Hello,

We supply pipetting consumables to biology laboratories. We need a hinged rack holding 96 disposable tips of 1250 µL, 8 by 12 at 9 mm pitch for multichannel pipettors. We expect to sell 500,000 filled racks a year.

The pipettor cones are 6.8 mm across at the end, widen by 0.07 mm per mm and enter the tip by 9 mm. Users press up to 30 N a tip on a row of twelve. A full draw must stay at least 5 mm below the cone, and a filtered version will follow in the same tip. Tips must reach 65 mm into tubes of 8 mm bore, and also stand in the plain 7.9 mm holes of racks that users already own.

Users keep the rack and refill all 96 tips at once, in gloves, without touching them. Blue marks this volume in our range, and the tips left should be visible with the rack shut. It must stay open by itself, open with a gloved thumb at no more than 15 N, and keep its tips in place when knocked over. People lift it by the lid, so allow 5 N there. Racks are stacked.

Shut, it must fit 150 x 105 x 120 mm high, and weigh at most 200 g full. It is wiped with 70% ethanol and steamed at 121 °C for 20 minutes, shut and full, some 50 times. Steam must get in; dust should stay out.

We aim for a works cost of €3 a filled rack. The maker is a moulder of laboratory plastics with a clean room. Its presses run one plastic at a time, and it can spare about 20 seconds of handwork a rack.

Regards,
Purchasing, laboratory consumables

---

**What the rack has to survive**

The hardest load is mounting tips: 12 x 30 N = 360 N along one row. Lifting by the lid adds 5 N through hinge and latch. Steam at 121 °C acts on every piece. The tips number 96 x 500,000 = 48 million a year, so they deserve the most tooling.

**1. One plastic family, no metal**

Polystyrene softens below 121 °C. Polycarbonate takes the steam, but costs more and makes a poor thin folding hinge. Polypropylene stands steam and ethanol and folds repeatedly. Base and lid are clear PP, the insert is blue PP, and the tips are medical PP. Hinge, latch and catches are moulded in: a steel rod or spring would add parts and handwork against the €3 aim.

**2. A tip that stands on its shoulder**

The bore follows the cone's taper, 0.07 mm wider than the seated cone, with two beads 4 and 7.5 mm down. Only their crests touch the cone. At 9 mm depth they are stretched by 0.03 mm on diameter.

Hanging the tip by its rim in a 7.9 mm hole fails: near the mouth the bore is 7.5 mm, and two 0.4 mm walls make 8.3 mm. So eight outer ribs end in a square shoulder, 8.45 mm across and 17 mm below the mouth. The seal area stays above the hole, free to stretch. Three shallow rings, 13.75 to 16.75 mm down, will grip the filter plug.

Length is 98 mm. The nose and long cone hold 108 + 957 = 1,065 µL, up to 25 mm below the mouth. The other 185 µL fills about 6.4 mm more, so the surface lies some 9.6 mm below the pipettor cone.

**3. A lift-out insert**

Holes moulded into the base would save a piece, but users would then handle tips one by one. A separate insert carries all 96, and it can be blue in a clear base although the presses run one plastic at a time.

A plain 1.2 mm deck would sag under a row. Sleeves, 16 mm deep with the deck and joined along both directions of the grid, make it a deep lattice and guide the tips. Each tip has 0.15 mm of play on diameter.

The skirt stands on ledges in the base. A tab on each long side carries two barbs that reach 0.55 mm into windows. Fingers pinch the tabs through notches, with 2 mm of room behind each tab.

**4. A thin base, propped inside**

The base is a 1.2 mm tub, 122.5 x 82 mm at the rim. Recessed panels leave four hollow corner buttresses as feet, and the tops of the recesses form the insert's ledges.

Thick walls would stiffen it too, but cost material and cooling time. Two partitions at x = ±18 mm, 1.5 mm thick at the top, tie the long walls instead. They stop 0.2 mm below the sleeves: the insert seats on its ledges first, and is propped once it sags.

**5. Height, counted from the bench**

Floor top 3.2 + gap 2.3 + tip 98 + gap 3 + roof 1 + stacking ridge 1.5 = 109 mm. If the rack falls over, a tip can slide 3 mm to the roof. Its guide runs 7 mm into the sleeve, so 4 mm stays engaged.

**6. A hinge that clears the tips and stops itself**

Base and lid in one moulding, joined by a thin hinge, would need one large tool, and a torn hinge would scrap the rack. Separate mouldings snap together on two 4.5 mm pins, in 4.8 mm ear holes. A 0.6 mm lip on the lower side of each pin's head keeps the ear on.

The pins sit at y = 34, z = 72.5 mm. From there the lid's front edge swings at 78.0 mm radius and the farthest tip corner lies at 76.4 mm, which leaves 1.6 mm. The lid's rear edge meets the base at 107°, past upright, so its weight holds it open.

**7. A latch folded from the lid**

A friction fit would loosen over repeated steaming. A 22 x 17 mm flap folds down on a web 0.3 mm thick and 1.5 mm long. Folding by 70° strains the web's surface by 0.15 x 1.22 / 1.5 = 12%, which calls for PP.

The far edge of the flap's window slips under a spring tongue on the base, behind a 1 mm barb. A wedge above the tongue backs it under a harder pull.

**Making**

All four pieces are injection moulded.
- **Tip:** a 64-cavity tool needs 750,000 shots a year, about 2,100 hours at an assumed 10 s. Two gates on flats of the rim load the slender core evenly. The shallow beads strip off the core.
- **Insert:** parted level with the barbs, with 96 core pins. Sleeves and skirt are drafted, and blades free the backs of the tabs.
- **Base:** 2° of draft on the walls. Slides form notches, windows, catch and parts of the hinge pins.
- **Lid:** walls of 1 to 1.5 mm with 1.5° of draft, gated on the rear edge. A slide forms each ear.

Bought parts: none.

**Assembly**

1. Press the insert into the base until it clicks.
2. Load the 96 tips by machine.
3. Spread the lid's ears over the pin heads.
4. Shut the lid and fold down the flap.

**Check against the brief**

- **Grid, 96 at 9 mm:** met as drawn; moulded accuracy to be tested.
- **Cone fit:** to be tested; seating force is estimated at 20 N.
- **30 N a tip:** to be tested. The tip's shoulder is safe: 30 / (8 x 1.6 x 0.275) = 8.5 MPa. The partition tops are the weak spot. If one row's web passed a third of the load to one partition, a top 0.7 mm thick would be crushed at 120 / (3.3 x 0.7) = 52 MPa. At 1.5 mm it bears 120 / (3.3 x 1.5) = 24 MPa, below PP's yield of some 30 MPa, for about 7 g more plastic and slower cooling of the base. Half a degree of draft a side over 68 mm makes their feet 2.7 mm thick on a 1.2 mm floor, so sink marks and the pull on the long walls are to be checked.
- **Full draw 5 mm below the cone:** met, 9.6 mm.
- **Filtered version:** rings provided; plug retention to be tested.
- **65 mm reach in an 8 mm bore:** met; 73 mm below the ribs is at most 6.7 mm across.
- **Other racks' 7.9 mm holes:** met on diameter, in racks with 81 mm of room under the deck. The 17 mm collar stands 5 mm higher than a 12 mm one would, so some of those lids may not shut. The buyer must still tell us the deck and lid heights of those racks, which decide whether the collar has to be shorter.
- **Refill in gloves, tips untouched:** met by the layout; pinch force, estimated at 3 N a tab, to be tested.
- **Blue mark, visible tips:** colour met, with a blue insert; the view through the slightly milky base and lid is to be tested, also after steaming.
- **Stays open:** met, at 107°.
- **Thumb force up to 15 N:** to be tested; estimated at 10 N.
- **Tips stay in when knocked over:** to be tested; 4 mm stays engaged as long as the latch holds through the fall.
- **5 N at the lid:** the hold of latch and ears is to be tested. Stresses are low, even with all of it on the latch: tongue root 5 x 6.8 / 2.8 = 12 MPa, web 5 / (13 x 0.3) = 1.3 MPa.
- **Stacking:** met for fit, as ridges locate the feet with 0.4 mm a side; the load of a tall stack is to be tested.
- **Size shut:** met, 132.5 x 92 x 109 mm over pins, latch and ridges, within 150 x 105 x 120 mm.
- **Mass:** met as drawn, about 184 g against 200 g; thicker walls would eat into that, so the first mouldings are to be weighed.
- **Ethanol and 50 steam cycles:** to be tested. The tongue's strain, 1.5 x 1.5 x 1 / 7.6² = 3.9% if its wall stays rigid, is high for repeated use: if it sets or cracks, the tongue must be longer or its barb lower.
- **Steam in, dust out:** to be tested. The lid overlaps the rim by 4 mm without sealing, but the finger notches reach 2 mm below its edge, where only the insert's tabs stand behind them.
- **Handwork, 20 s:** to be tested.
- **€3:** not costed. Four mouldings, no bought parts and snap assembly serve it, but plastic, press time, tools and handwork must be priced before release.

One further trade-off: the feet do not match a microplate's outline, so a robot's plate nest needs an adapter.

design.py (build123d, millimetres) builds the pieces and their assembly, and ends with product, the parts list, where each made piece names the folder of its shop programs. Its other words: bodies: what moves as one, the first standing still; joins: how the copies of a body hold; joints: a tree, each at 0 in the pose drawn; after: joints that move first; holds_by: the pair that keeps a setting, or hand, or load; stops: copies that meet at the end of a range; followers: pushed along until they touch; order: each copy with the way it comes from, and how far; show: about six seconds of the product at work; comes_out: pulls right out; limbs: a latch, tab or flap that bends as part of its piece; carries: the load of its use; yearly: how many are made in a year; spec: the ratings, loads, sizes and flows of such a product.

FILE: design.py
"""Hinged rack of 96 pipette tips, 1250 µL: four mouldings in polypropylene."""
from math import acos, atan2, cos, degrees, hypot, pi, radians, sin, tan

from build123d import *


PITCH, COLUMNS, ROWS = 9, 12, 8  # multichannel grid, "pitch 9"
PLAY = 0.2  # between mouldings
RIB_T, RIB_DRAFT = 0.6, 0.5
BASE_WALL, LID_WALL, DECK_T, SKIRT_T, TIP_WALL = 1.2, 1, 1.2, 1.3, 0.4

# Base
BASE_L, BASE_W, BASE_R, RIM_Z, BASE_DRAFT = 122.5, 82, 3, 86, 2
FLOOR_Z, FLOOR_R, LEDGE_Z, RECESS = 2, 1.6, 78.5, 2.5
ARCH_L, ARCH_W, ARCH_R, ARCH_LEAN = 102, 62, 5, 5  # recessed panels, wide as between the feet
FRAME_L, FRAME_W, FRAME_H, FRAME_T = 96, 50, 1, 0.8  # stiffening bead under the floor
PARTITION_X, PARTITION_T = 2 * PITCH, 1.5  # thick at the top, where a hard-pressed row may rest
RIM_LEAD, LEDGE_LEAD, LEAD_ANGLE = 0.6, 0.8, 35  # chamfers that steer a refill in
NOTCH_L, NOTCH_Z, NOTCH_LEAN, NOTCH_R = 18.5, 80, 8, 1.5
WINDOW_X, WINDOW_L, WINDOW_H, WINDOW_TOP = 12.7, 3, 2.5, 85
CATCH_L, CATCH_Z, CATCH_Y, WEDGE_Y, NOSE_T = 7.5, 74.5, -48, -46, 0.6
TONGUE_T, TONGUE_BARB, TONGUE_HOLD = 1.5, 1, 60  # the catch's spring tongue
WEDGE_Z = LEDGE_Z - BASE_WALL
PIN_Y, PIN_Z, PIN_D, PIN_BORE, PIN_L, BOSS_D = 34, 72.5, 4.5, 2.5, 2.1, 6.5
HEAD_L, HEAD_LIP, HEAD_LAND = 1.4, 0.6, 0.5  # the pin's head hangs over the ear on its lower side

# Insert
SKIRT_H, SKIRT_LEAD = 8, 0.5  # the chamfer at its foot
DECK_Z = LEDGE_Z + SKIRT_H
SLEEVE_D, SLEEVE_H, SLEEVE_DRAFT, SLEEVE_JOIN = 9.5, 16, 0.9, 3.8  # the width over which neighbours join
HOLE_D = 7.9  # "tip hole 1000": plain, with draft; the tip's own cone leads it in
TAB_L, TAB_GAP, TAB_BEVEL = 27.6, 3, 1.2
TAB_T, TAB_ROOT, TAB_ROOM, TAB_RELIEF = 1.2, 3.2, 2, 0.4  # the bars that it springs on, and the room behind and under it
BARB_L, BARB_OUT, BARB_LAND, BARB_RAMP, BARB_HOLD, BARB_Z = 2, 0.75, 0.4, 30, 60, 84.5

# Lid
LID_L, LID_W, LID_H, LID_R, LID_DRAFT = 128.5, 88, 25.5, 5, 1.5
LID_Z, ROOF_R = 82, 2
EDGE_LEAD, EDGE_H = 0.4, 4  # a bevel inside the front edge, which swings past the tips
RIB_GROWTH = 2  # ribs stand out further toward the roof
STOP_X, STOP_Y = 4 * PITCH, 20.5  # long ribs, which land on the rim
GUSSET_X, GUSSET_Y, GUSSET_H = 53, 32.5, 11  # short ribs
RIDGE_H = 1.5  # corner ridges for the feet of the next rack
EAR_D, EAR_ROOT, EAR_T, EAR_HOLE = 10, 12, 1.5, PIN_D + 0.3
LUG_L, LUG_OUT, LUG_T, LUG_ROOT, LUG_Z = 5.5, 4, 1, 3.5, 0.7
FLAP_L, FLAP_H, FLAP_T, FLAP_R, FLAP_FOLD, FLAP_WINDOW = 22, 17, 1.2, 2.5, 70, 9
WEB_T, WEB_L = 0.3, 1.5  # living hinge
FOLD_Y, FOLD_Z = -(LID_W + WEB_L) / 2, WEB_T / 2

# Tip: depths are measured from its mouth
TIP_L, COLLAR_L = 98, 17
TIP_Z = DECK_Z + COLLAR_L
MOUTH_D, SEAL_TAPER, SEAL_L, TIP_RIM_D, TIP_RIM_H, SHOULDER_D = 7.4, 0.07, 13, 8.75, 1, 8.45  # "tip 1000", for the cone of a hand pipettor
SEALS, SEAL_H = (4, 7.5), 0.05  # two beads with their crests on that taper: the cone touches nothing else
MOUTH_LEAD, MOUTH_LEAD_D, GATE_FLATS = 0.5, 7.9, 8.6  # a lead-in, and flats that keep the gate scars inside the rim
NECK_L, NECK_BORE, NOSE_L, NOSE_BORE, ORIFICE = 25, 5.9, 22, 3.8, 0.9  # the bore
TIP_RIBS, TIP_RIB_T, GUIDE_D, GUIDE_L = 8, 1.9, 7.75, 7  # under the shoulder the ribs run on as a guide
RINGS, RING_W, RING_H = (13.75, 15.25, 16.75), 1, 0.08  # rings in the bore, which hold the plug of the filtered kind
MARKS, MARK_STEP = (250, 500, 1000), 0.06  # graduations in µL
BORE = [*[(depth, MOUTH_D + 2 * SEAL_H - SEAL_TAPER * depth) for depth in (0, SEAL_L)], (NECK_L, NECK_BORE), (TIP_L - NOSE_L, NOSE_BORE), (TIP_L, ORIFICE)]


def slope(angle):
    return tan(radians(angle))


def base_half(size, z):
    """Half the base's length or width at height z."""
    return size / 2 - (RIM_Z - z) * slope(BASE_DRAFT)


# The lid opens until its rear edge meets the rear buttresses.
HEEL = (LID_Z - PIN_Z, LID_W / 2 - PIN_Y)
LID_OPEN = degrees(atan2(*HEEL) + acos((base_half(BASE_W, PIN_Z) - PIN_Y) * cos(radians(BASE_DRAFT)) / hypot(*HEEL))) + BASE_DRAFT
BOSS_X = LID_L / 2 - EAR_T
PANEL_Y = RECESS - base_half(BASE_W, CATCH_Z)
INSERT_L, INSERT_W = (2 * (base_half(size, BARB_Z) - BASE_WALL - PLAY) for size in (BASE_L, BASE_W))
TAB_BACK = INSERT_W / 2 - TAB_T


def drafted_block(length, width, radius, z_wide, z_narrow, draft, edge):
    """A block with round corners that narrows from z_wide to z_narrow, where its edge is rounded."""
    with BuildPart() as block:
        with BuildSketch(Plane.XY.offset(z_wide)):
            Rectangle(length, width)
        extrude(amount=z_narrow - z_wide, taper=draft)
        fillet([e for e in block.edges() if e.bounding_box().size.Z > 0.1], radius)
        fillet(block.edges().filter_by_position(Axis.Z, z_narrow - 0.01, z_narrow + 0.01), edge)
    return block.part


def tub(inset):
    """The base's outer form, or the room in it: a rim on four buttresses, round a recessed body."""
    length, width, top = BASE_L - 2 * inset, BASE_W - 2 * inset, LEDGE_Z - BASE_WALL + inset
    with BuildPart() as form:
        add(drafted_block(length, width, BASE_R - inset, RIM_Z, inset, BASE_DRAFT, FLOOR_R - inset))
        ends = [(Plane.YZ.offset(side * (ARCH_L / 2 - ARCH_R)), ARCH_W, side * BASE_L) for side in (-1, 1)]
        for plane, span, reach in [(Plane.XZ.offset(-BASE_W), ARCH_L, 2 * BASE_W), *ends]:
            with BuildSketch(plane) as arch:
                with Locations((0, top)):
                    Trapezoid(span + 2 * inset, top + 1, 90 - ARCH_LEAN, align=(Align.CENTER, Align.MAX))
                fillet(arch.vertices().group_by(Axis.Y)[-1], ARCH_R + inset)
            extrude(amount=reach, mode=Mode.SUBTRACT)
        add(drafted_block(length - 2 * RECESS, width - 2 * RECESS, RECESS - inset, RIM_Z, FLOOR_Z + inset, BASE_DRAFT, FLOOR_R - inset))
    return form.part


def base_room():
    """The room in the base, with a chamfer at the rim and one at the ledges."""
    with BuildPart() as room:
        add(tub(BASE_WALL))
        for z, inset, radius, lead in ((RIM_Z, BASE_WALL, BASE_R, RIM_LEAD), (LEDGE_Z, BASE_WALL + RECESS, RECESS, LEDGE_LEAD)):
            with BuildSketch(Plane.XY.offset(z)):
                RectangleRounded(*(2 * (base_half(size, z) - inset + lead) for size in (BASE_L, BASE_W)), radius - BASE_WALL + lead)
            extrude(amount=-2 * lead, taper=LEAD_ANGLE)
    return room.part


def catch():
    """Under the front notch: a spring tongue whose barb keeps the flap folded, and over it a wedge that backs it when the lid is pulled."""
    root, barb, top = PANEL_Y + BASE_WALL, FOLD_Y - WEB_T / 2 - PLAY, CATCH_Z + TONGUE_T
    with BuildPart() as block:
        with BuildSketch(Plane.YZ):
            nose = WEDGE_Z + PLAY / 2
            Polygon((root, WEDGE_Z), (root, NOTCH_Z), (-base_half(BASE_W, NOTCH_Z), NOTCH_Z), (WEDGE_Y, nose + NOSE_T), (WEDGE_Y, nose), align=None)
            Polygon((root, CATCH_Z), (root, top), (CATCH_Y, top - PLAY), (CATCH_Y, top - PLAY - NOSE_T),
                    (barb - TONGUE_BARB / slope(TONGUE_HOLD), CATCH_Z - TONGUE_BARB), (barb, CATCH_Z), align=None)
        extrude(amount=CATCH_L / 2, both=True)
    return block.part


def hinge_pins():
    """A hollow pin on a boss at each end. The ear snaps over the head, whose square back keeps it on."""
    face, depth = Plane((BOSS_X, PIN_Y, PIN_Z), x_dir=(0, 0, -1), z_dir=(1, 0, 0)), BOSS_X - base_half(BASE_L, PIN_Z)
    with BuildPart() as pins:
        with BuildSketch(face.offset(PIN_L)), Locations((HEAD_LIP / 2, 0)):
            SlotCenterToCenter(HEAD_LIP, PIN_D)
        extrude(amount=HEAD_LAND)
        extrude(pins.faces().sort_by(Axis.X)[-1], HEAD_L - HEAD_LAND, taper=BARB_RAMP)
        for d, length in ((PIN_D, PIN_L), (BOSS_D, -depth - BASE_WALL)):
            with BuildSketch(face):
                Circle(d / 2)
            extrude(amount=length)
        with BuildSketch(face.offset(-depth)):
            Circle(PIN_BORE / 2)
        extrude(amount=depth + PIN_L + HEAD_L, mode=Mode.SUBTRACT)
        mirror(about=Plane.YZ)
    return pins.part


def make_base():
    with BuildPart() as partitions:  # they tie the long walls, and prop the sleeves once the deck has sagged by the play
        with BuildSketch(Plane.XZ.shift_origin((0, 0, FLOOR_Z))), Locations((-PARTITION_X, 0), (PARTITION_X, 0)):
            height = DECK_Z - SLEEVE_H - PLAY - FLOOR_Z
            Trapezoid(PARTITION_T + 2 * height * slope(RIB_DRAFT), height, 90 - RIB_DRAFT, align=(Align.CENTER, Align.MIN))
        extrude(amount=BASE_W, both=True)
    with BuildPart() as base:
        add(tub(0))
        add(catch())
        add(hinge_pins())
        add(base_room() - partitions.part, mode=Mode.SUBTRACT)
        with BuildSketch(Plane.XY.offset(FLOOR_Z)):
            RectangleRounded(FRAME_L, FRAME_W, BASE_R)
            offset(amount=-FRAME_T, mode=Mode.SUBTRACT)
        extrude(amount=-FRAME_H)
        with BuildSketch(Plane.XZ) as notch:  # finger notches, and windows for the insert's barbs
            with Locations((0, NOTCH_Z)):
                Trapezoid(NOTCH_L + 2 * SKIRT_H * slope(NOTCH_LEAN), SKIRT_H, 90 - NOTCH_LEAN, rotation=180, align=(Align.CENTER, Align.MAX))
            fillet(notch.vertices().group_by(Axis.Y)[0], NOTCH_R)
            with Locations((-WINDOW_X, WINDOW_TOP), (WINDOW_X, WINDOW_TOP)):
                Rectangle(WINDOW_L, WINDOW_H, align=(Align.CENTER, Align.MAX))
        extrude(amount=BASE_W, both=True, mode=Mode.SUBTRACT)
        fillet(base.edges().filter_by(Axis.Y).group_by(Axis.Z)[-1].filter_by_position(Axis.X, -WINDOW_X, WINDOW_X), NOTCH_R)
    return base.part


def tip_holes():
    """The room in the sleeves."""
    with BuildPart() as holes, Locations((0, 0, DECK_Z)), GridLocations(PITCH, PITCH, COLUMNS, ROWS):
        Cone(HOLE_D / 2 - SLEEVE_H * slope(RIB_DRAFT), HOLE_D / 2, SLEEVE_H, align=(Align.CENTER, Align.CENTER, Align.MAX))
    return holes.part


def tab_slots():
    """The room behind each tab, which thins toward its foot. The deck's edge stops a pinched tab."""
    back = TAB_BACK - TAB_ROOM
    with BuildPart() as slots:
        with BuildSketch(Plane.YZ):
            Polygon((back, DECK_Z), (back - PLAY / 2, LEDGE_Z), (TAB_BACK + SKIRT_H * slope(BASE_DRAFT), LEDGE_Z), (TAB_BACK, DECK_Z), align=None)
        extrude(amount=TAB_L / 2 + TAB_GAP - PLAY, both=True)
        mirror(about=Plane.XZ)
    return slots.part


def tab_gaps():
    """Each tab is parted from the skirt at its ends, and springs on the two bars that remain below."""
    a, b, root = TAB_L / 2, TAB_L / 2 + TAB_GAP, LEDGE_Z + TAB_ROOT
    with BuildPart() as gaps:
        with BuildSketch(Plane.XZ.offset(TAB_ROOM - TAB_BACK)):
            Polygon((a - TAB_BEVEL, DECK_Z), (a, DECK_Z - TAB_BEVEL), (a + PLAY, root), (b - PLAY, root), (b, DECK_Z - TAB_BEVEL), (b + TAB_BEVEL, DECK_Z), align=None)
            mirror(about=Plane.YZ)
        extrude(amount=-TAB_ROOM - 2 * SKIRT_T)
        mirror(about=Plane.XZ)
    return gaps.part


def make_insert():
    under, height = DECK_Z - DECK_T, SLEEVE_H - DECK_T
    with BuildPart() as insert:
        for z in (DECK_Z, LEDGE_Z):  # drafted both ways from the parting, level with the barbs
            with BuildSketch(Plane.XY.offset(BARB_Z)):
                RectangleRounded(INSERT_L, INSERT_W, BASE_R - BASE_WALL)
            extrude(amount=z - BARB_Z, taper=BASE_DRAFT)
        fillet(insert.edges().group_by(Axis.Z)[-1], 0.4)
        chamfer(insert.edges().group_by(Axis.Z)[0], SKIRT_LEAD)
        with BuildSketch(Plane.XY.offset(under)):
            RectangleRounded(INSERT_L - 2 * SKIRT_T, INSERT_W - 2 * SKIRT_T, 0.5)
        extrude(amount=LEDGE_Z - under, taper=-RIB_DRAFT, mode=Mode.SUBTRACT)
        for x in (-WINDOW_X, WINDOW_X):  # two barbs on each tab: a ramp below, a steep holding face above
            with BuildSketch(Plane.YZ.offset(x)):
                y, out = INSERT_W / 2 - PLAY / 2, BARB_OUT + PLAY / 2
                ramp, low = out / slope(BARB_RAMP), BARB_Z - BARB_LAND
                Polygon((y, BARB_Z + out / slope(BARB_HOLD)), (y, low - ramp), (y + out, low), (y + out, BARB_Z), align=None)
                mirror(about=Plane.YZ)
            extrude(amount=BARB_L / 2, both=True)
        add([tab_slots(), tab_gaps()], mode=Mode.SUBTRACT)
        with Locations((0, 0, LEDGE_Z)):  # the tabs stay clear of the ledges
            Box(TAB_L + 2 * (TAB_GAP + TAB_BEVEL), BASE_W, 2 * TAB_RELIEF, mode=Mode.SUBTRACT)
        with Locations((0, 0, under)), GridLocations(PITCH, PITCH, COLUMNS, ROWS):  # sleeves
            Cone(SLEEVE_D / 2 - height * slope(SLEEVE_DRAFT), SLEEVE_D / 2, height, align=(Align.CENTER, Align.CENTER, Align.MAX))
        for count, size in (((COLUMNS, 1), (SLEEVE_JOIN, (ROWS - 1) * PITCH)), ((1, ROWS), ((COLUMNS - 1) * PITCH, SLEEVE_JOIN))):
            with BuildSketch(Plane.XY.offset(under)), GridLocations(PITCH, PITCH, *count):  # the cusps between them are filled: no knife edges in the tool
                Rectangle(*size)
            extrude(amount=-height, taper=SLEEVE_DRAFT)
        add(tip_holes(), mode=Mode.SUBTRACT)
    return insert.part


def hood(inset, skirt):
    """The lid's outer form, or the room in it, carried on below the rim by skirt."""
    grow = 2 * (skirt * slope(LID_DRAFT) - inset)
    return drafted_block(LID_L + grow, LID_W + grow, LID_R - inset, -skirt, LID_H - inset, LID_DRAFT, ROOF_R - inset)


def lid_ribs():
    """Ribs inside the end walls and the front wall: the long ones stop the lid on the base's rim."""
    inner_x, inner_y = BASE_L / 2 - BASE_WALL + 1.5 * PLAY, BASE_W / 2 - BASE_WALL + 2 * PLAY
    with BuildPart() as ribs:
        for x, y, z in ((STOP_X, STOP_Y, RIM_Z - LID_Z), (GUSSET_X, GUSSET_Y, LID_H - GUSSET_H)):
            with BuildPart(mode=Mode.PRIVATE) as rib:
                with BuildSketch(Plane.XY.offset(z)):
                    Rectangle(LID_R, RIB_T)
                with BuildSketch(Plane.XY.offset(LID_H)):
                    Rectangle(LID_R + 2 * RIB_GROWTH, RIB_T + 2 * (LID_H - z) * slope(RIB_DRAFT))
                loft(ruled=True)
            with GridLocations(2 * inner_x + LID_R, 2 * y, 2, 2):
                add(rib.part)
            with Locations((-x, -inner_y - LID_R / 2), (x, -inner_y - LID_R / 2)):
                add(rib.part, rotation=(0, 0, 90))
        with BuildSketch(Plane.XZ.offset(-STOP_Y)):  # behind the long ribs the end walls are as thick as the ears
            lean = LID_H * slope(LID_DRAFT)
            Polygon((BOSS_X + lean, -LID_H), (LID_L, -LID_H), (LID_L, LID_H), (BOSS_X - lean, LID_H), align=None)
            mirror(about=Plane.YZ)
        extrude(amount=-LID_W / 2)
    return ribs.part


def flap_point(along, below):
    """(y, z) of a point on the flap: along it from the fold, and below the web's middle."""
    a = radians(FLAP_FOLD)
    return FOLD_Y - along * sin(a) + below * cos(a), FOLD_Z - along * cos(a) - below * sin(a)


def flap_window():
    """The opening that takes the catch; its square far edge goes under the tongue."""
    edge = LID_Z + FOLD_Z - CATCH_Z
    with BuildPart() as window:
        with BuildSketch(Plane.YZ):
            Polygon((-LID_W / 2, -FLAP_T), (-LID_W / 2, FLAP_T), flap_point(edge, -FLAP_T), flap_point(edge, FLAP_T - WEB_T / 2), align=None)
        extrude(amount=FLAP_WINDOW / 2, both=True)
    return window.part


def flap():
    """The latch: a windowed flap on a living hinge, which folds down over the catch."""
    top, under = -WEB_T / 2, FLAP_T - WEB_T / 2
    with BuildPart() as latch:
        with BuildSketch(Plane.YZ):
            Polygon((LID_WALL / 2 - LID_W / 2, 0), (LID_WALL / 2 - LID_W / 2, WEB_T), (FOLD_Y, WEB_T), flap_point(FLAP_H, top), flap_point(FLAP_H, under),
                    flap_point(WEB_L, under), flap_point(WEB_L / 2, -top), (FOLD_Y, 0), align=None)
        extrude(amount=FLAP_L / 2, both=True)
        with BuildSketch(Plane.XY.shift_origin((0, flap_point(FLAP_H, under)[0], 0))):
            RectangleRounded(FLAP_L, 2 * FLAP_H, FLAP_R, align=(Align.CENTER, Align.MIN))
        extrude(amount=FLAP_H, both=True, mode=Mode.INTERSECT)
        add(flap_window(), mode=Mode.SUBTRACT)
    return latch.part


def make_lid():
    drop = LID_Z - PIN_Z
    with BuildPart() as lid:
        add(hood(0, drop + EAR_D))
        add(hood(LID_WALL, drop + EAR_D) - lid_ribs(), mode=Mode.SUBTRACT)
        with BuildSketch(Plane.YZ):  # below the rim only the two ears remain
            with Locations((PIN_Y, -drop)):
                Circle(EAR_D / 2)
                Polygon((-EAR_D / 2, 0), (EAR_D / 2, 0), (EAR_D / 3, drop), (EAR_D / 3 - EAR_ROOT, drop), align=None)
                Circle(EAR_HOLE / 2, mode=Mode.SUBTRACT)
            Rectangle(2 * LID_W, 2 * LID_H, align=(Align.CENTER, Align.MIN))
        extrude(amount=LID_L, both=True, mode=Mode.INTERSECT)
        with BuildSketch(Plane.XY.offset(LID_H)):  # stacking ridges
            feet = [2 * (base_half(size, 0) + 2 * PLAY) for size in (BASE_L, BASE_W)]
            RectangleRounded(feet[0] + 2 * LID_WALL, feet[1] + 2 * LID_WALL, BASE_R + LID_WALL)
            RectangleRounded(*feet, BASE_R, mode=Mode.SUBTRACT)
            Rectangle(2 * STOP_X, LID_W, mode=Mode.SUBTRACT)
            Rectangle(LID_L, 2 * STOP_Y, mode=Mode.SUBTRACT)
        extrude(amount=RIDGE_H, taper=BASE_DRAFT)
        with BuildSketch(Plane.YZ), Locations((LID_WALL - LID_W / 2, 0)):  # bevel inside the front edge
            Polygon((-EDGE_LEAD, 0), (EDGE_LEAD, 0), (EDGE_H * slope(LID_DRAFT), EDGE_H), align=None)
        extrude(amount=LID_L / 2 - LID_R, both=True, mode=Mode.SUBTRACT)
        with BuildSketch(Plane.YZ), Locations((-LID_W / 2, LUG_Z)):  # thumb lug
            Polygon((LID_WALL / 2, 0), (LID_WALL / 2, LUG_ROOT), (-LUG_OUT, LUG_T), (-LUG_OUT, 0), align=None)
        extrude(amount=LUG_L / 2, both=True)
        add(flap())
    return lid.part


def bore_r(depth):
    (d0, a), (d1, b) = next(pair for pair in zip(BORE, BORE[1:]) if depth <= pair[1][0])
    return (a + (b - a) * (depth - d0) / (d1 - d0)) / 2


def level(microlitres):
    """The depth of the liquid's surface in a tip that holds so much."""
    depth, step = TIP_L, 0.05
    while microlitres > 0:
        microlitres -= pi * bore_r(depth - step / 2) ** 2 * step
        depth -= step
    return depth


def tip_bore():
    """(r, z) of the bore, from the mouth to the orifice."""
    beads = [(depth, SEAL_H) for depth in SEALS] + [(depth, RING_H) for depth in RINGS]
    rings = [(depth + k * RING_W / 2, height * (k == 0)) for depth, height in beads for k in (-1, 0, 1)]
    plain = [(MOUTH_LEAD, 0)] + [(depth, 0) for depth, _ in BORE[1:]]
    return [(MOUTH_LEAD_D / 2, 0)] + [(bore_r(depth) - bead, -depth) for depth, bead in sorted(plain + rings)]


def make_tip():
    steps = [(level(mark), MARK_STEP * k / 2) for mark in MARKS for k in (1, -1)]
    walls = sorted([(depth, 0) for depth, _ in BORE[1:-1]] + steps + [(TIP_RIM_H + 0.5, 0), (TIP_L, -0.1)], key=lambda row: row[0])
    outside = [(bore_r(depth) + TIP_WALL + more, -depth) for depth, more in walls]
    with BuildPart() as tip:
        with BuildSketch(Plane.XZ):
            Polygon(*tip_bore(), *outside[::-1], (TIP_RIM_D / 2, -TIP_RIM_H), (TIP_RIM_D / 2, 0), align=None)
        revolve(axis=Axis.Z)
        Box(PITCH, GATE_FLATS, 2 * TIP_L + 1, mode=Mode.INTERSECT)
        with BuildPart(mode=Mode.PRIVATE) as rib:  # its square shoulder stands on the deck
            with BuildSketch(Plane.XZ):
                root = [(bore_r(depth) + TIP_WALL / 2, -depth) for depth in (TIP_RIM_H, SEAL_L, NECK_L)]
                guide = [(GUIDE_D / 2 - down * slope(RIB_DRAFT), -COLLAR_L - down) for down in (GUIDE_L, 0)]
                Polygon(*root, *guide, (SHOULDER_D / 2, -COLLAR_L), (TIP_RIM_D / 2, -TIP_RIM_H), align=None)
            revolve(axis=Axis.Z)
            with BuildSketch(Plane.XZ):
                Trapezoid(TIP_RIB_T, NECK_L, 90 - RIB_DRAFT, rotation=180, align=(Align.CENTER, Align.MIN))
            extrude(amount=PITCH, mode=Mode.INTERSECT)
        with PolarLocations(0, TIP_RIBS, start_angle=180 / TIP_RIBS):
            add(rib.part)
    return tip.part


SEATS = [(place.position.X, place.position.Y, TIP_Z) for place in GridLocations(PITCH, PITCH, COLUMNS, ROWS)]
LID_PLACE = Pos(0, PIN_Y, PIN_Z) * Rot(-LID_OPEN, 0, 0) * Pos(0, -PIN_Y, LID_Z - PIN_Z)

if __name__ == "__main__":
    tip = make_tip()
    assembly = Compound(children=[
        Location() * make_base(),  # Base-1
        Location() * make_insert(),  # Insert-1
        LID_PLACE * make_lid(),  # Lid-1
        *[Location(seat) * tip for seat in SEATS],  # Tip
    ])

TIPS = [f"Tip-{n + 1}" for n in range(len(SEATS))]
TABS = ["front tab", "rear tab"]
LIFT = DECK_Z  # straight up until the points are clear
TAB_BEND, TONGUE_BEND, FLAP_BACK = 9, 9, 90  # degrees
TAB_Y, TAB_Z = INSERT_W / 2 - TAB_T / 2, LEDGE_Z + TAB_RELIEF + PLAY  # its bars twist and give, so a tab turns about its foot


def on_lid(*point):
    """Where a point of the lid lies when it stands open."""
    return list((LID_PLACE * Pos(*point)).position)


FLAP_END, LID_EDGE = on_lid(0, *flap_point(FLAP_H - 1.5, 0)), on_lid(FLAP_L, LID_WALL / 2 - LID_W / 2, 0)
GRIP = [0, -INSERT_W / 2, BARB_Z]

product = {
    "name": "Hinged rack of 96 pipette tips, 1250 µL",
    "yearly": 500000,
    "pieces": {
        "Base": {"folder": "base", "material": "PP", "finish": "clear"},  # clarified PP, slightly milky like the lid and tips
        "Insert": {"folder": "insert", "material": "PP", "finish": "#1f45c8 plastic"},
        "Lid": {"folder": "lid", "material": "PP", "finish": "clear"},
        "Tip": {"folder": "tip", "material": "PP medical", "finish": "clear"},
    },
    "bodies": {"base": ["Base-1"], "lid": ["Lid-1"], "insert": ["Insert-1", *TIPS[1:]], "tip": TIPS[:1]},
    "joins": [["Lid-1", "Base-1", "snap"], *[[tip, "Insert-1", "rests"] for tip in TIPS[1:]]],
    "joints": [
        {"name": "lid", "type": "hinge", "on": "base", "moves": "lid", "at": [0, PIN_Y, PIN_Z], "axis": [1, 0, 0], "range": [0, LID_OPEN], "holds_by": "hand"},
        # The hand holds the lifted insert; seated, it is locked by its barbs until both tabs are pinched
        {"name": "refill", "type": "slide", "on": "base", "moves": "insert", "at": [0, 0, DECK_Z], "axis": [0, 0, 1], "range": [0, LIFT], "comes_out": True, "holds_by": "hand",
         "after": {tab: TAB_BEND for tab in TABS}},
        {"name": "pick", "type": "slide", "on": "insert", "moves": "tip", "at": SEATS[0], "axis": [0, 0, 1], "range": [0, LIFT], "comes_out": True},
    ],
    "limbs": [
        {"name": "latch", "of": "Lid-1", "box": [[-FLAP_L, FOLD_Y - FLAP_H - 1, -FLAP_H], [FLAP_L, FOLD_Y, (WEB_T + LUG_Z) / 2]],
         "at": on_lid((FLAP_L + FLAP_WINDOW) / 4, FOLD_Y, FOLD_Z), "axis": [1, 0, 0], "range": [-FLAP_BACK, FLAP_FOLD], "holds_by": ["latch", "tongue"], "after": {"lid": LID_OPEN}},
        {"name": "tongue", "of": "Base-1", "box": [[-CATCH_L, CATCH_Y - 1, CATCH_Z - 2 * TONGUE_BARB], [CATCH_L, PANEL_Y - PLAY / 2, WEDGE_Z - NOSE_T]],
         "at": [0, PANEL_Y - PLAY / 2, CATCH_Z + TONGUE_T / 2], "axis": [-1, 0, 0], "range": [0, TONGUE_BEND]},
        *[{"name": name, "of": "Insert-1", "at": [0, side * TAB_Y, TAB_Z], "axis": [side, 0, 0], "range": [0, TAB_BEND],
           "box": [[-(TAB_L + TAB_GAP) / 2, side * TAB_Y - 2 * BARB_OUT, LEDGE_Z - 1], [(TAB_L + TAB_GAP) / 2, side * TAB_Y + 2 * BARB_OUT, DECK_Z + 1]]}
          for name, side in zip(TABS, (-1, 1))],
    ],
    "followers": [{"joint": limb, "between": [limb, cam], "toward": -1} for limb, cam in (("tongue", "latch"), ("front tab", "Base-1"), ("rear tab", "Base-1"))],
    "stops": [
        {"joint": "lid", "at": 0, "between": ["Lid-1", "Base-1"]},
        {"joint": "lid", "at": LID_OPEN, "between": ["Lid-1", "Base-1"]},
        {"joint": "refill", "at": 0, "between": ["Insert-1", "Base-1"]},
        {"joint": "pick", "at": 0, "between": ["Tip-1", "Insert-1"]},
    ],
    "order": [
        {"put": ["Base-1"]},
        {"put": ["Insert-1"], "from": [0, 0, 1], "travel": 20},
        *[{"put": [tip for n, tip in enumerate(TIPS) if sum(divmod(n, ROWS)) % 2 == odd], "from": [0, 0, 1], "travel": LIFT} for odd in (0, 1)],  # in two chequered halves
        {"put": ["Lid-1"], "from": [0, sin(radians(LID_OPEN)), cos(radians(LID_OPEN))], "travel": 25},
    ],
    "show": [
        {"move": {"lid": LID_OPEN}, "seconds": 1.2},
        {"move": {"latch": FLAP_FOLD}, "seconds": 0.6},
        {"move": {"latch": 0}, "seconds": 0.6},
        {"move": {"lid": 0}, "seconds": 1.2},
        {"move": {"pick": LIFT}, "seconds": 1.4},
        {"move": {"pick": 0}, "seconds": 1},
    ],
    "spec": {
        "mates": [["Insert-1", "pitch 9"], ["Insert-1", "tip hole 1000"], ["Tip-1", "tip 1000"]],
        "wetted": ["Tip-1"], "meets": ["water", "ethanol", "autoclave"], "range_c": [15, 121], "grams": 184,
        "acts": [
            {"act": "lid latch open", "joint": "latch", "from": FLAP_FOLD, "to": 0, "grip": "Lid-1", "at": FLAP_END, "hold": "Base-1", "by": ["tongue"],
             "curve": [[FLAP_FOLD, 0], [FLAP_FOLD - 1.5, 0], [FLAP_FOLD - 6, 10], [FLAP_FOLD - 7, 0.5], [FLAP_FOLD - 16, -1.5], [FLAP_FOLD - 29, -0.4], [0, 0]], "source": "worked"},
            {"act": "swing lid open", "joint": "lid", "from": LID_OPEN, "to": 0, "grip": "Lid-1", "at": LID_EDGE, "hold": "Base-1", "by": [],
             "curve": [[LID_OPEN, 0.1], [LID_OPEN - 50, 0], [0, -0.09]], "source": "worked"},
            {"act": "tip on", "mate": "tip cone 1000", "grip": "Tip-1", "at": SEATS[0], "hold": "Base-1", "by": ["the cone stretches the two beads"],
             "curve": [[0, 0], [8.6, 0.5], [9, 20]], "source": "worked"},
            {"act": "lift tip out", "joint": "pick", "from": 0, "to": LIFT, "grip": "Tip-1", "at": [SEATS[0][0] - TIP_RIM_D / 2, SEATS[0][1], TIP_Z - TIP_RIM_H], "hold": "Base-1", "by": [],
             "curve": [[0, 0.007], [LIFT, 0.007]], "source": "worked"},
            {"act": "tip eject", "mate": "tip cone 1000", "grip": "Tip-1", "at": SEATS[0], "by": ["friction of the beads on the cone"],
             "curve": [[0, 0], [0.1, 15], [0.5, 0.5], [4, 0]], "source": "worked"},
            {"act": "swing lid shut", "joint": "lid", "from": 0, "to": LID_OPEN, "grip": "Lid-1", "at": on_lid(0, LID_R - LID_W / 2, LID_H), "hold": "Base-1", "by": [],
             "curve": [[0, 0.09], [LID_OPEN - 50, 0], [LID_OPEN, -0.1]], "source": "worked"},
            {"act": "lid latch shut", "joint": "latch", "from": 0, "to": FLAP_FOLD, "grip": "Lid-1", "at": FLAP_END, "hold": "Base-1", "by": ["tongue"],
             "curve": [[0, 0], [FLAP_FOLD - 29, 0.4], [FLAP_FOLD - 15, 6], [FLAP_FOLD - 14, 1.5], [FLAP_FOLD - 6, 1.5], [FLAP_FOLD - 5, -2], [FLAP_FOLD, 0.7]], "source": "worked"},
            {"act": "pinch the tabs", "joint": "front tab", "from": 0, "to": TAB_BEND, "grip": "Insert-1", "at": GRIP, "hold": "Base-1", "by": ["front tab"],
             "curve": [[0, 0], [TAB_BEND, 3]], "source": "worked"},
            {"act": "pull insert out by its tabs", "joint": "refill", "from": 0, "to": LIFT, "grip": "Insert-1", "at": GRIP, "hold": "Base-1", "by": [],
             "curve": [[0, 1], [LIFT, 1]], "source": "worked"},
            {"act": "press refill home", "joint": "refill", "from": LIFT, "to": 0, "grip": "Insert-1", "at": [INSERT_L / 2 - 2, 0, DECK_Z], "hold": "Base-1", "by": TABS,
             "curve": [[LIFT, -1], [1.9, -1], [1, 3.2], [0.9, 0.4], [0.5, 0.4], [0.4, -3], [0.2, -1], [0, -1]], "source": "worked"},
            {"act": "lift", "mate": "bench", "grip": "Base-1", "at": [0, PANEL_Y, RIM_Z / 2], "by": [], "curve": [[0, 1.8], [50, 1.8]], "source": "worked"},
        ],
    },
    "carries": [{"on": TIPS[ROWS // 2::ROWS], "newtons": 30 * COLUMNS}],  # a multichannel pipettor, pressed hard into one row of tips
}
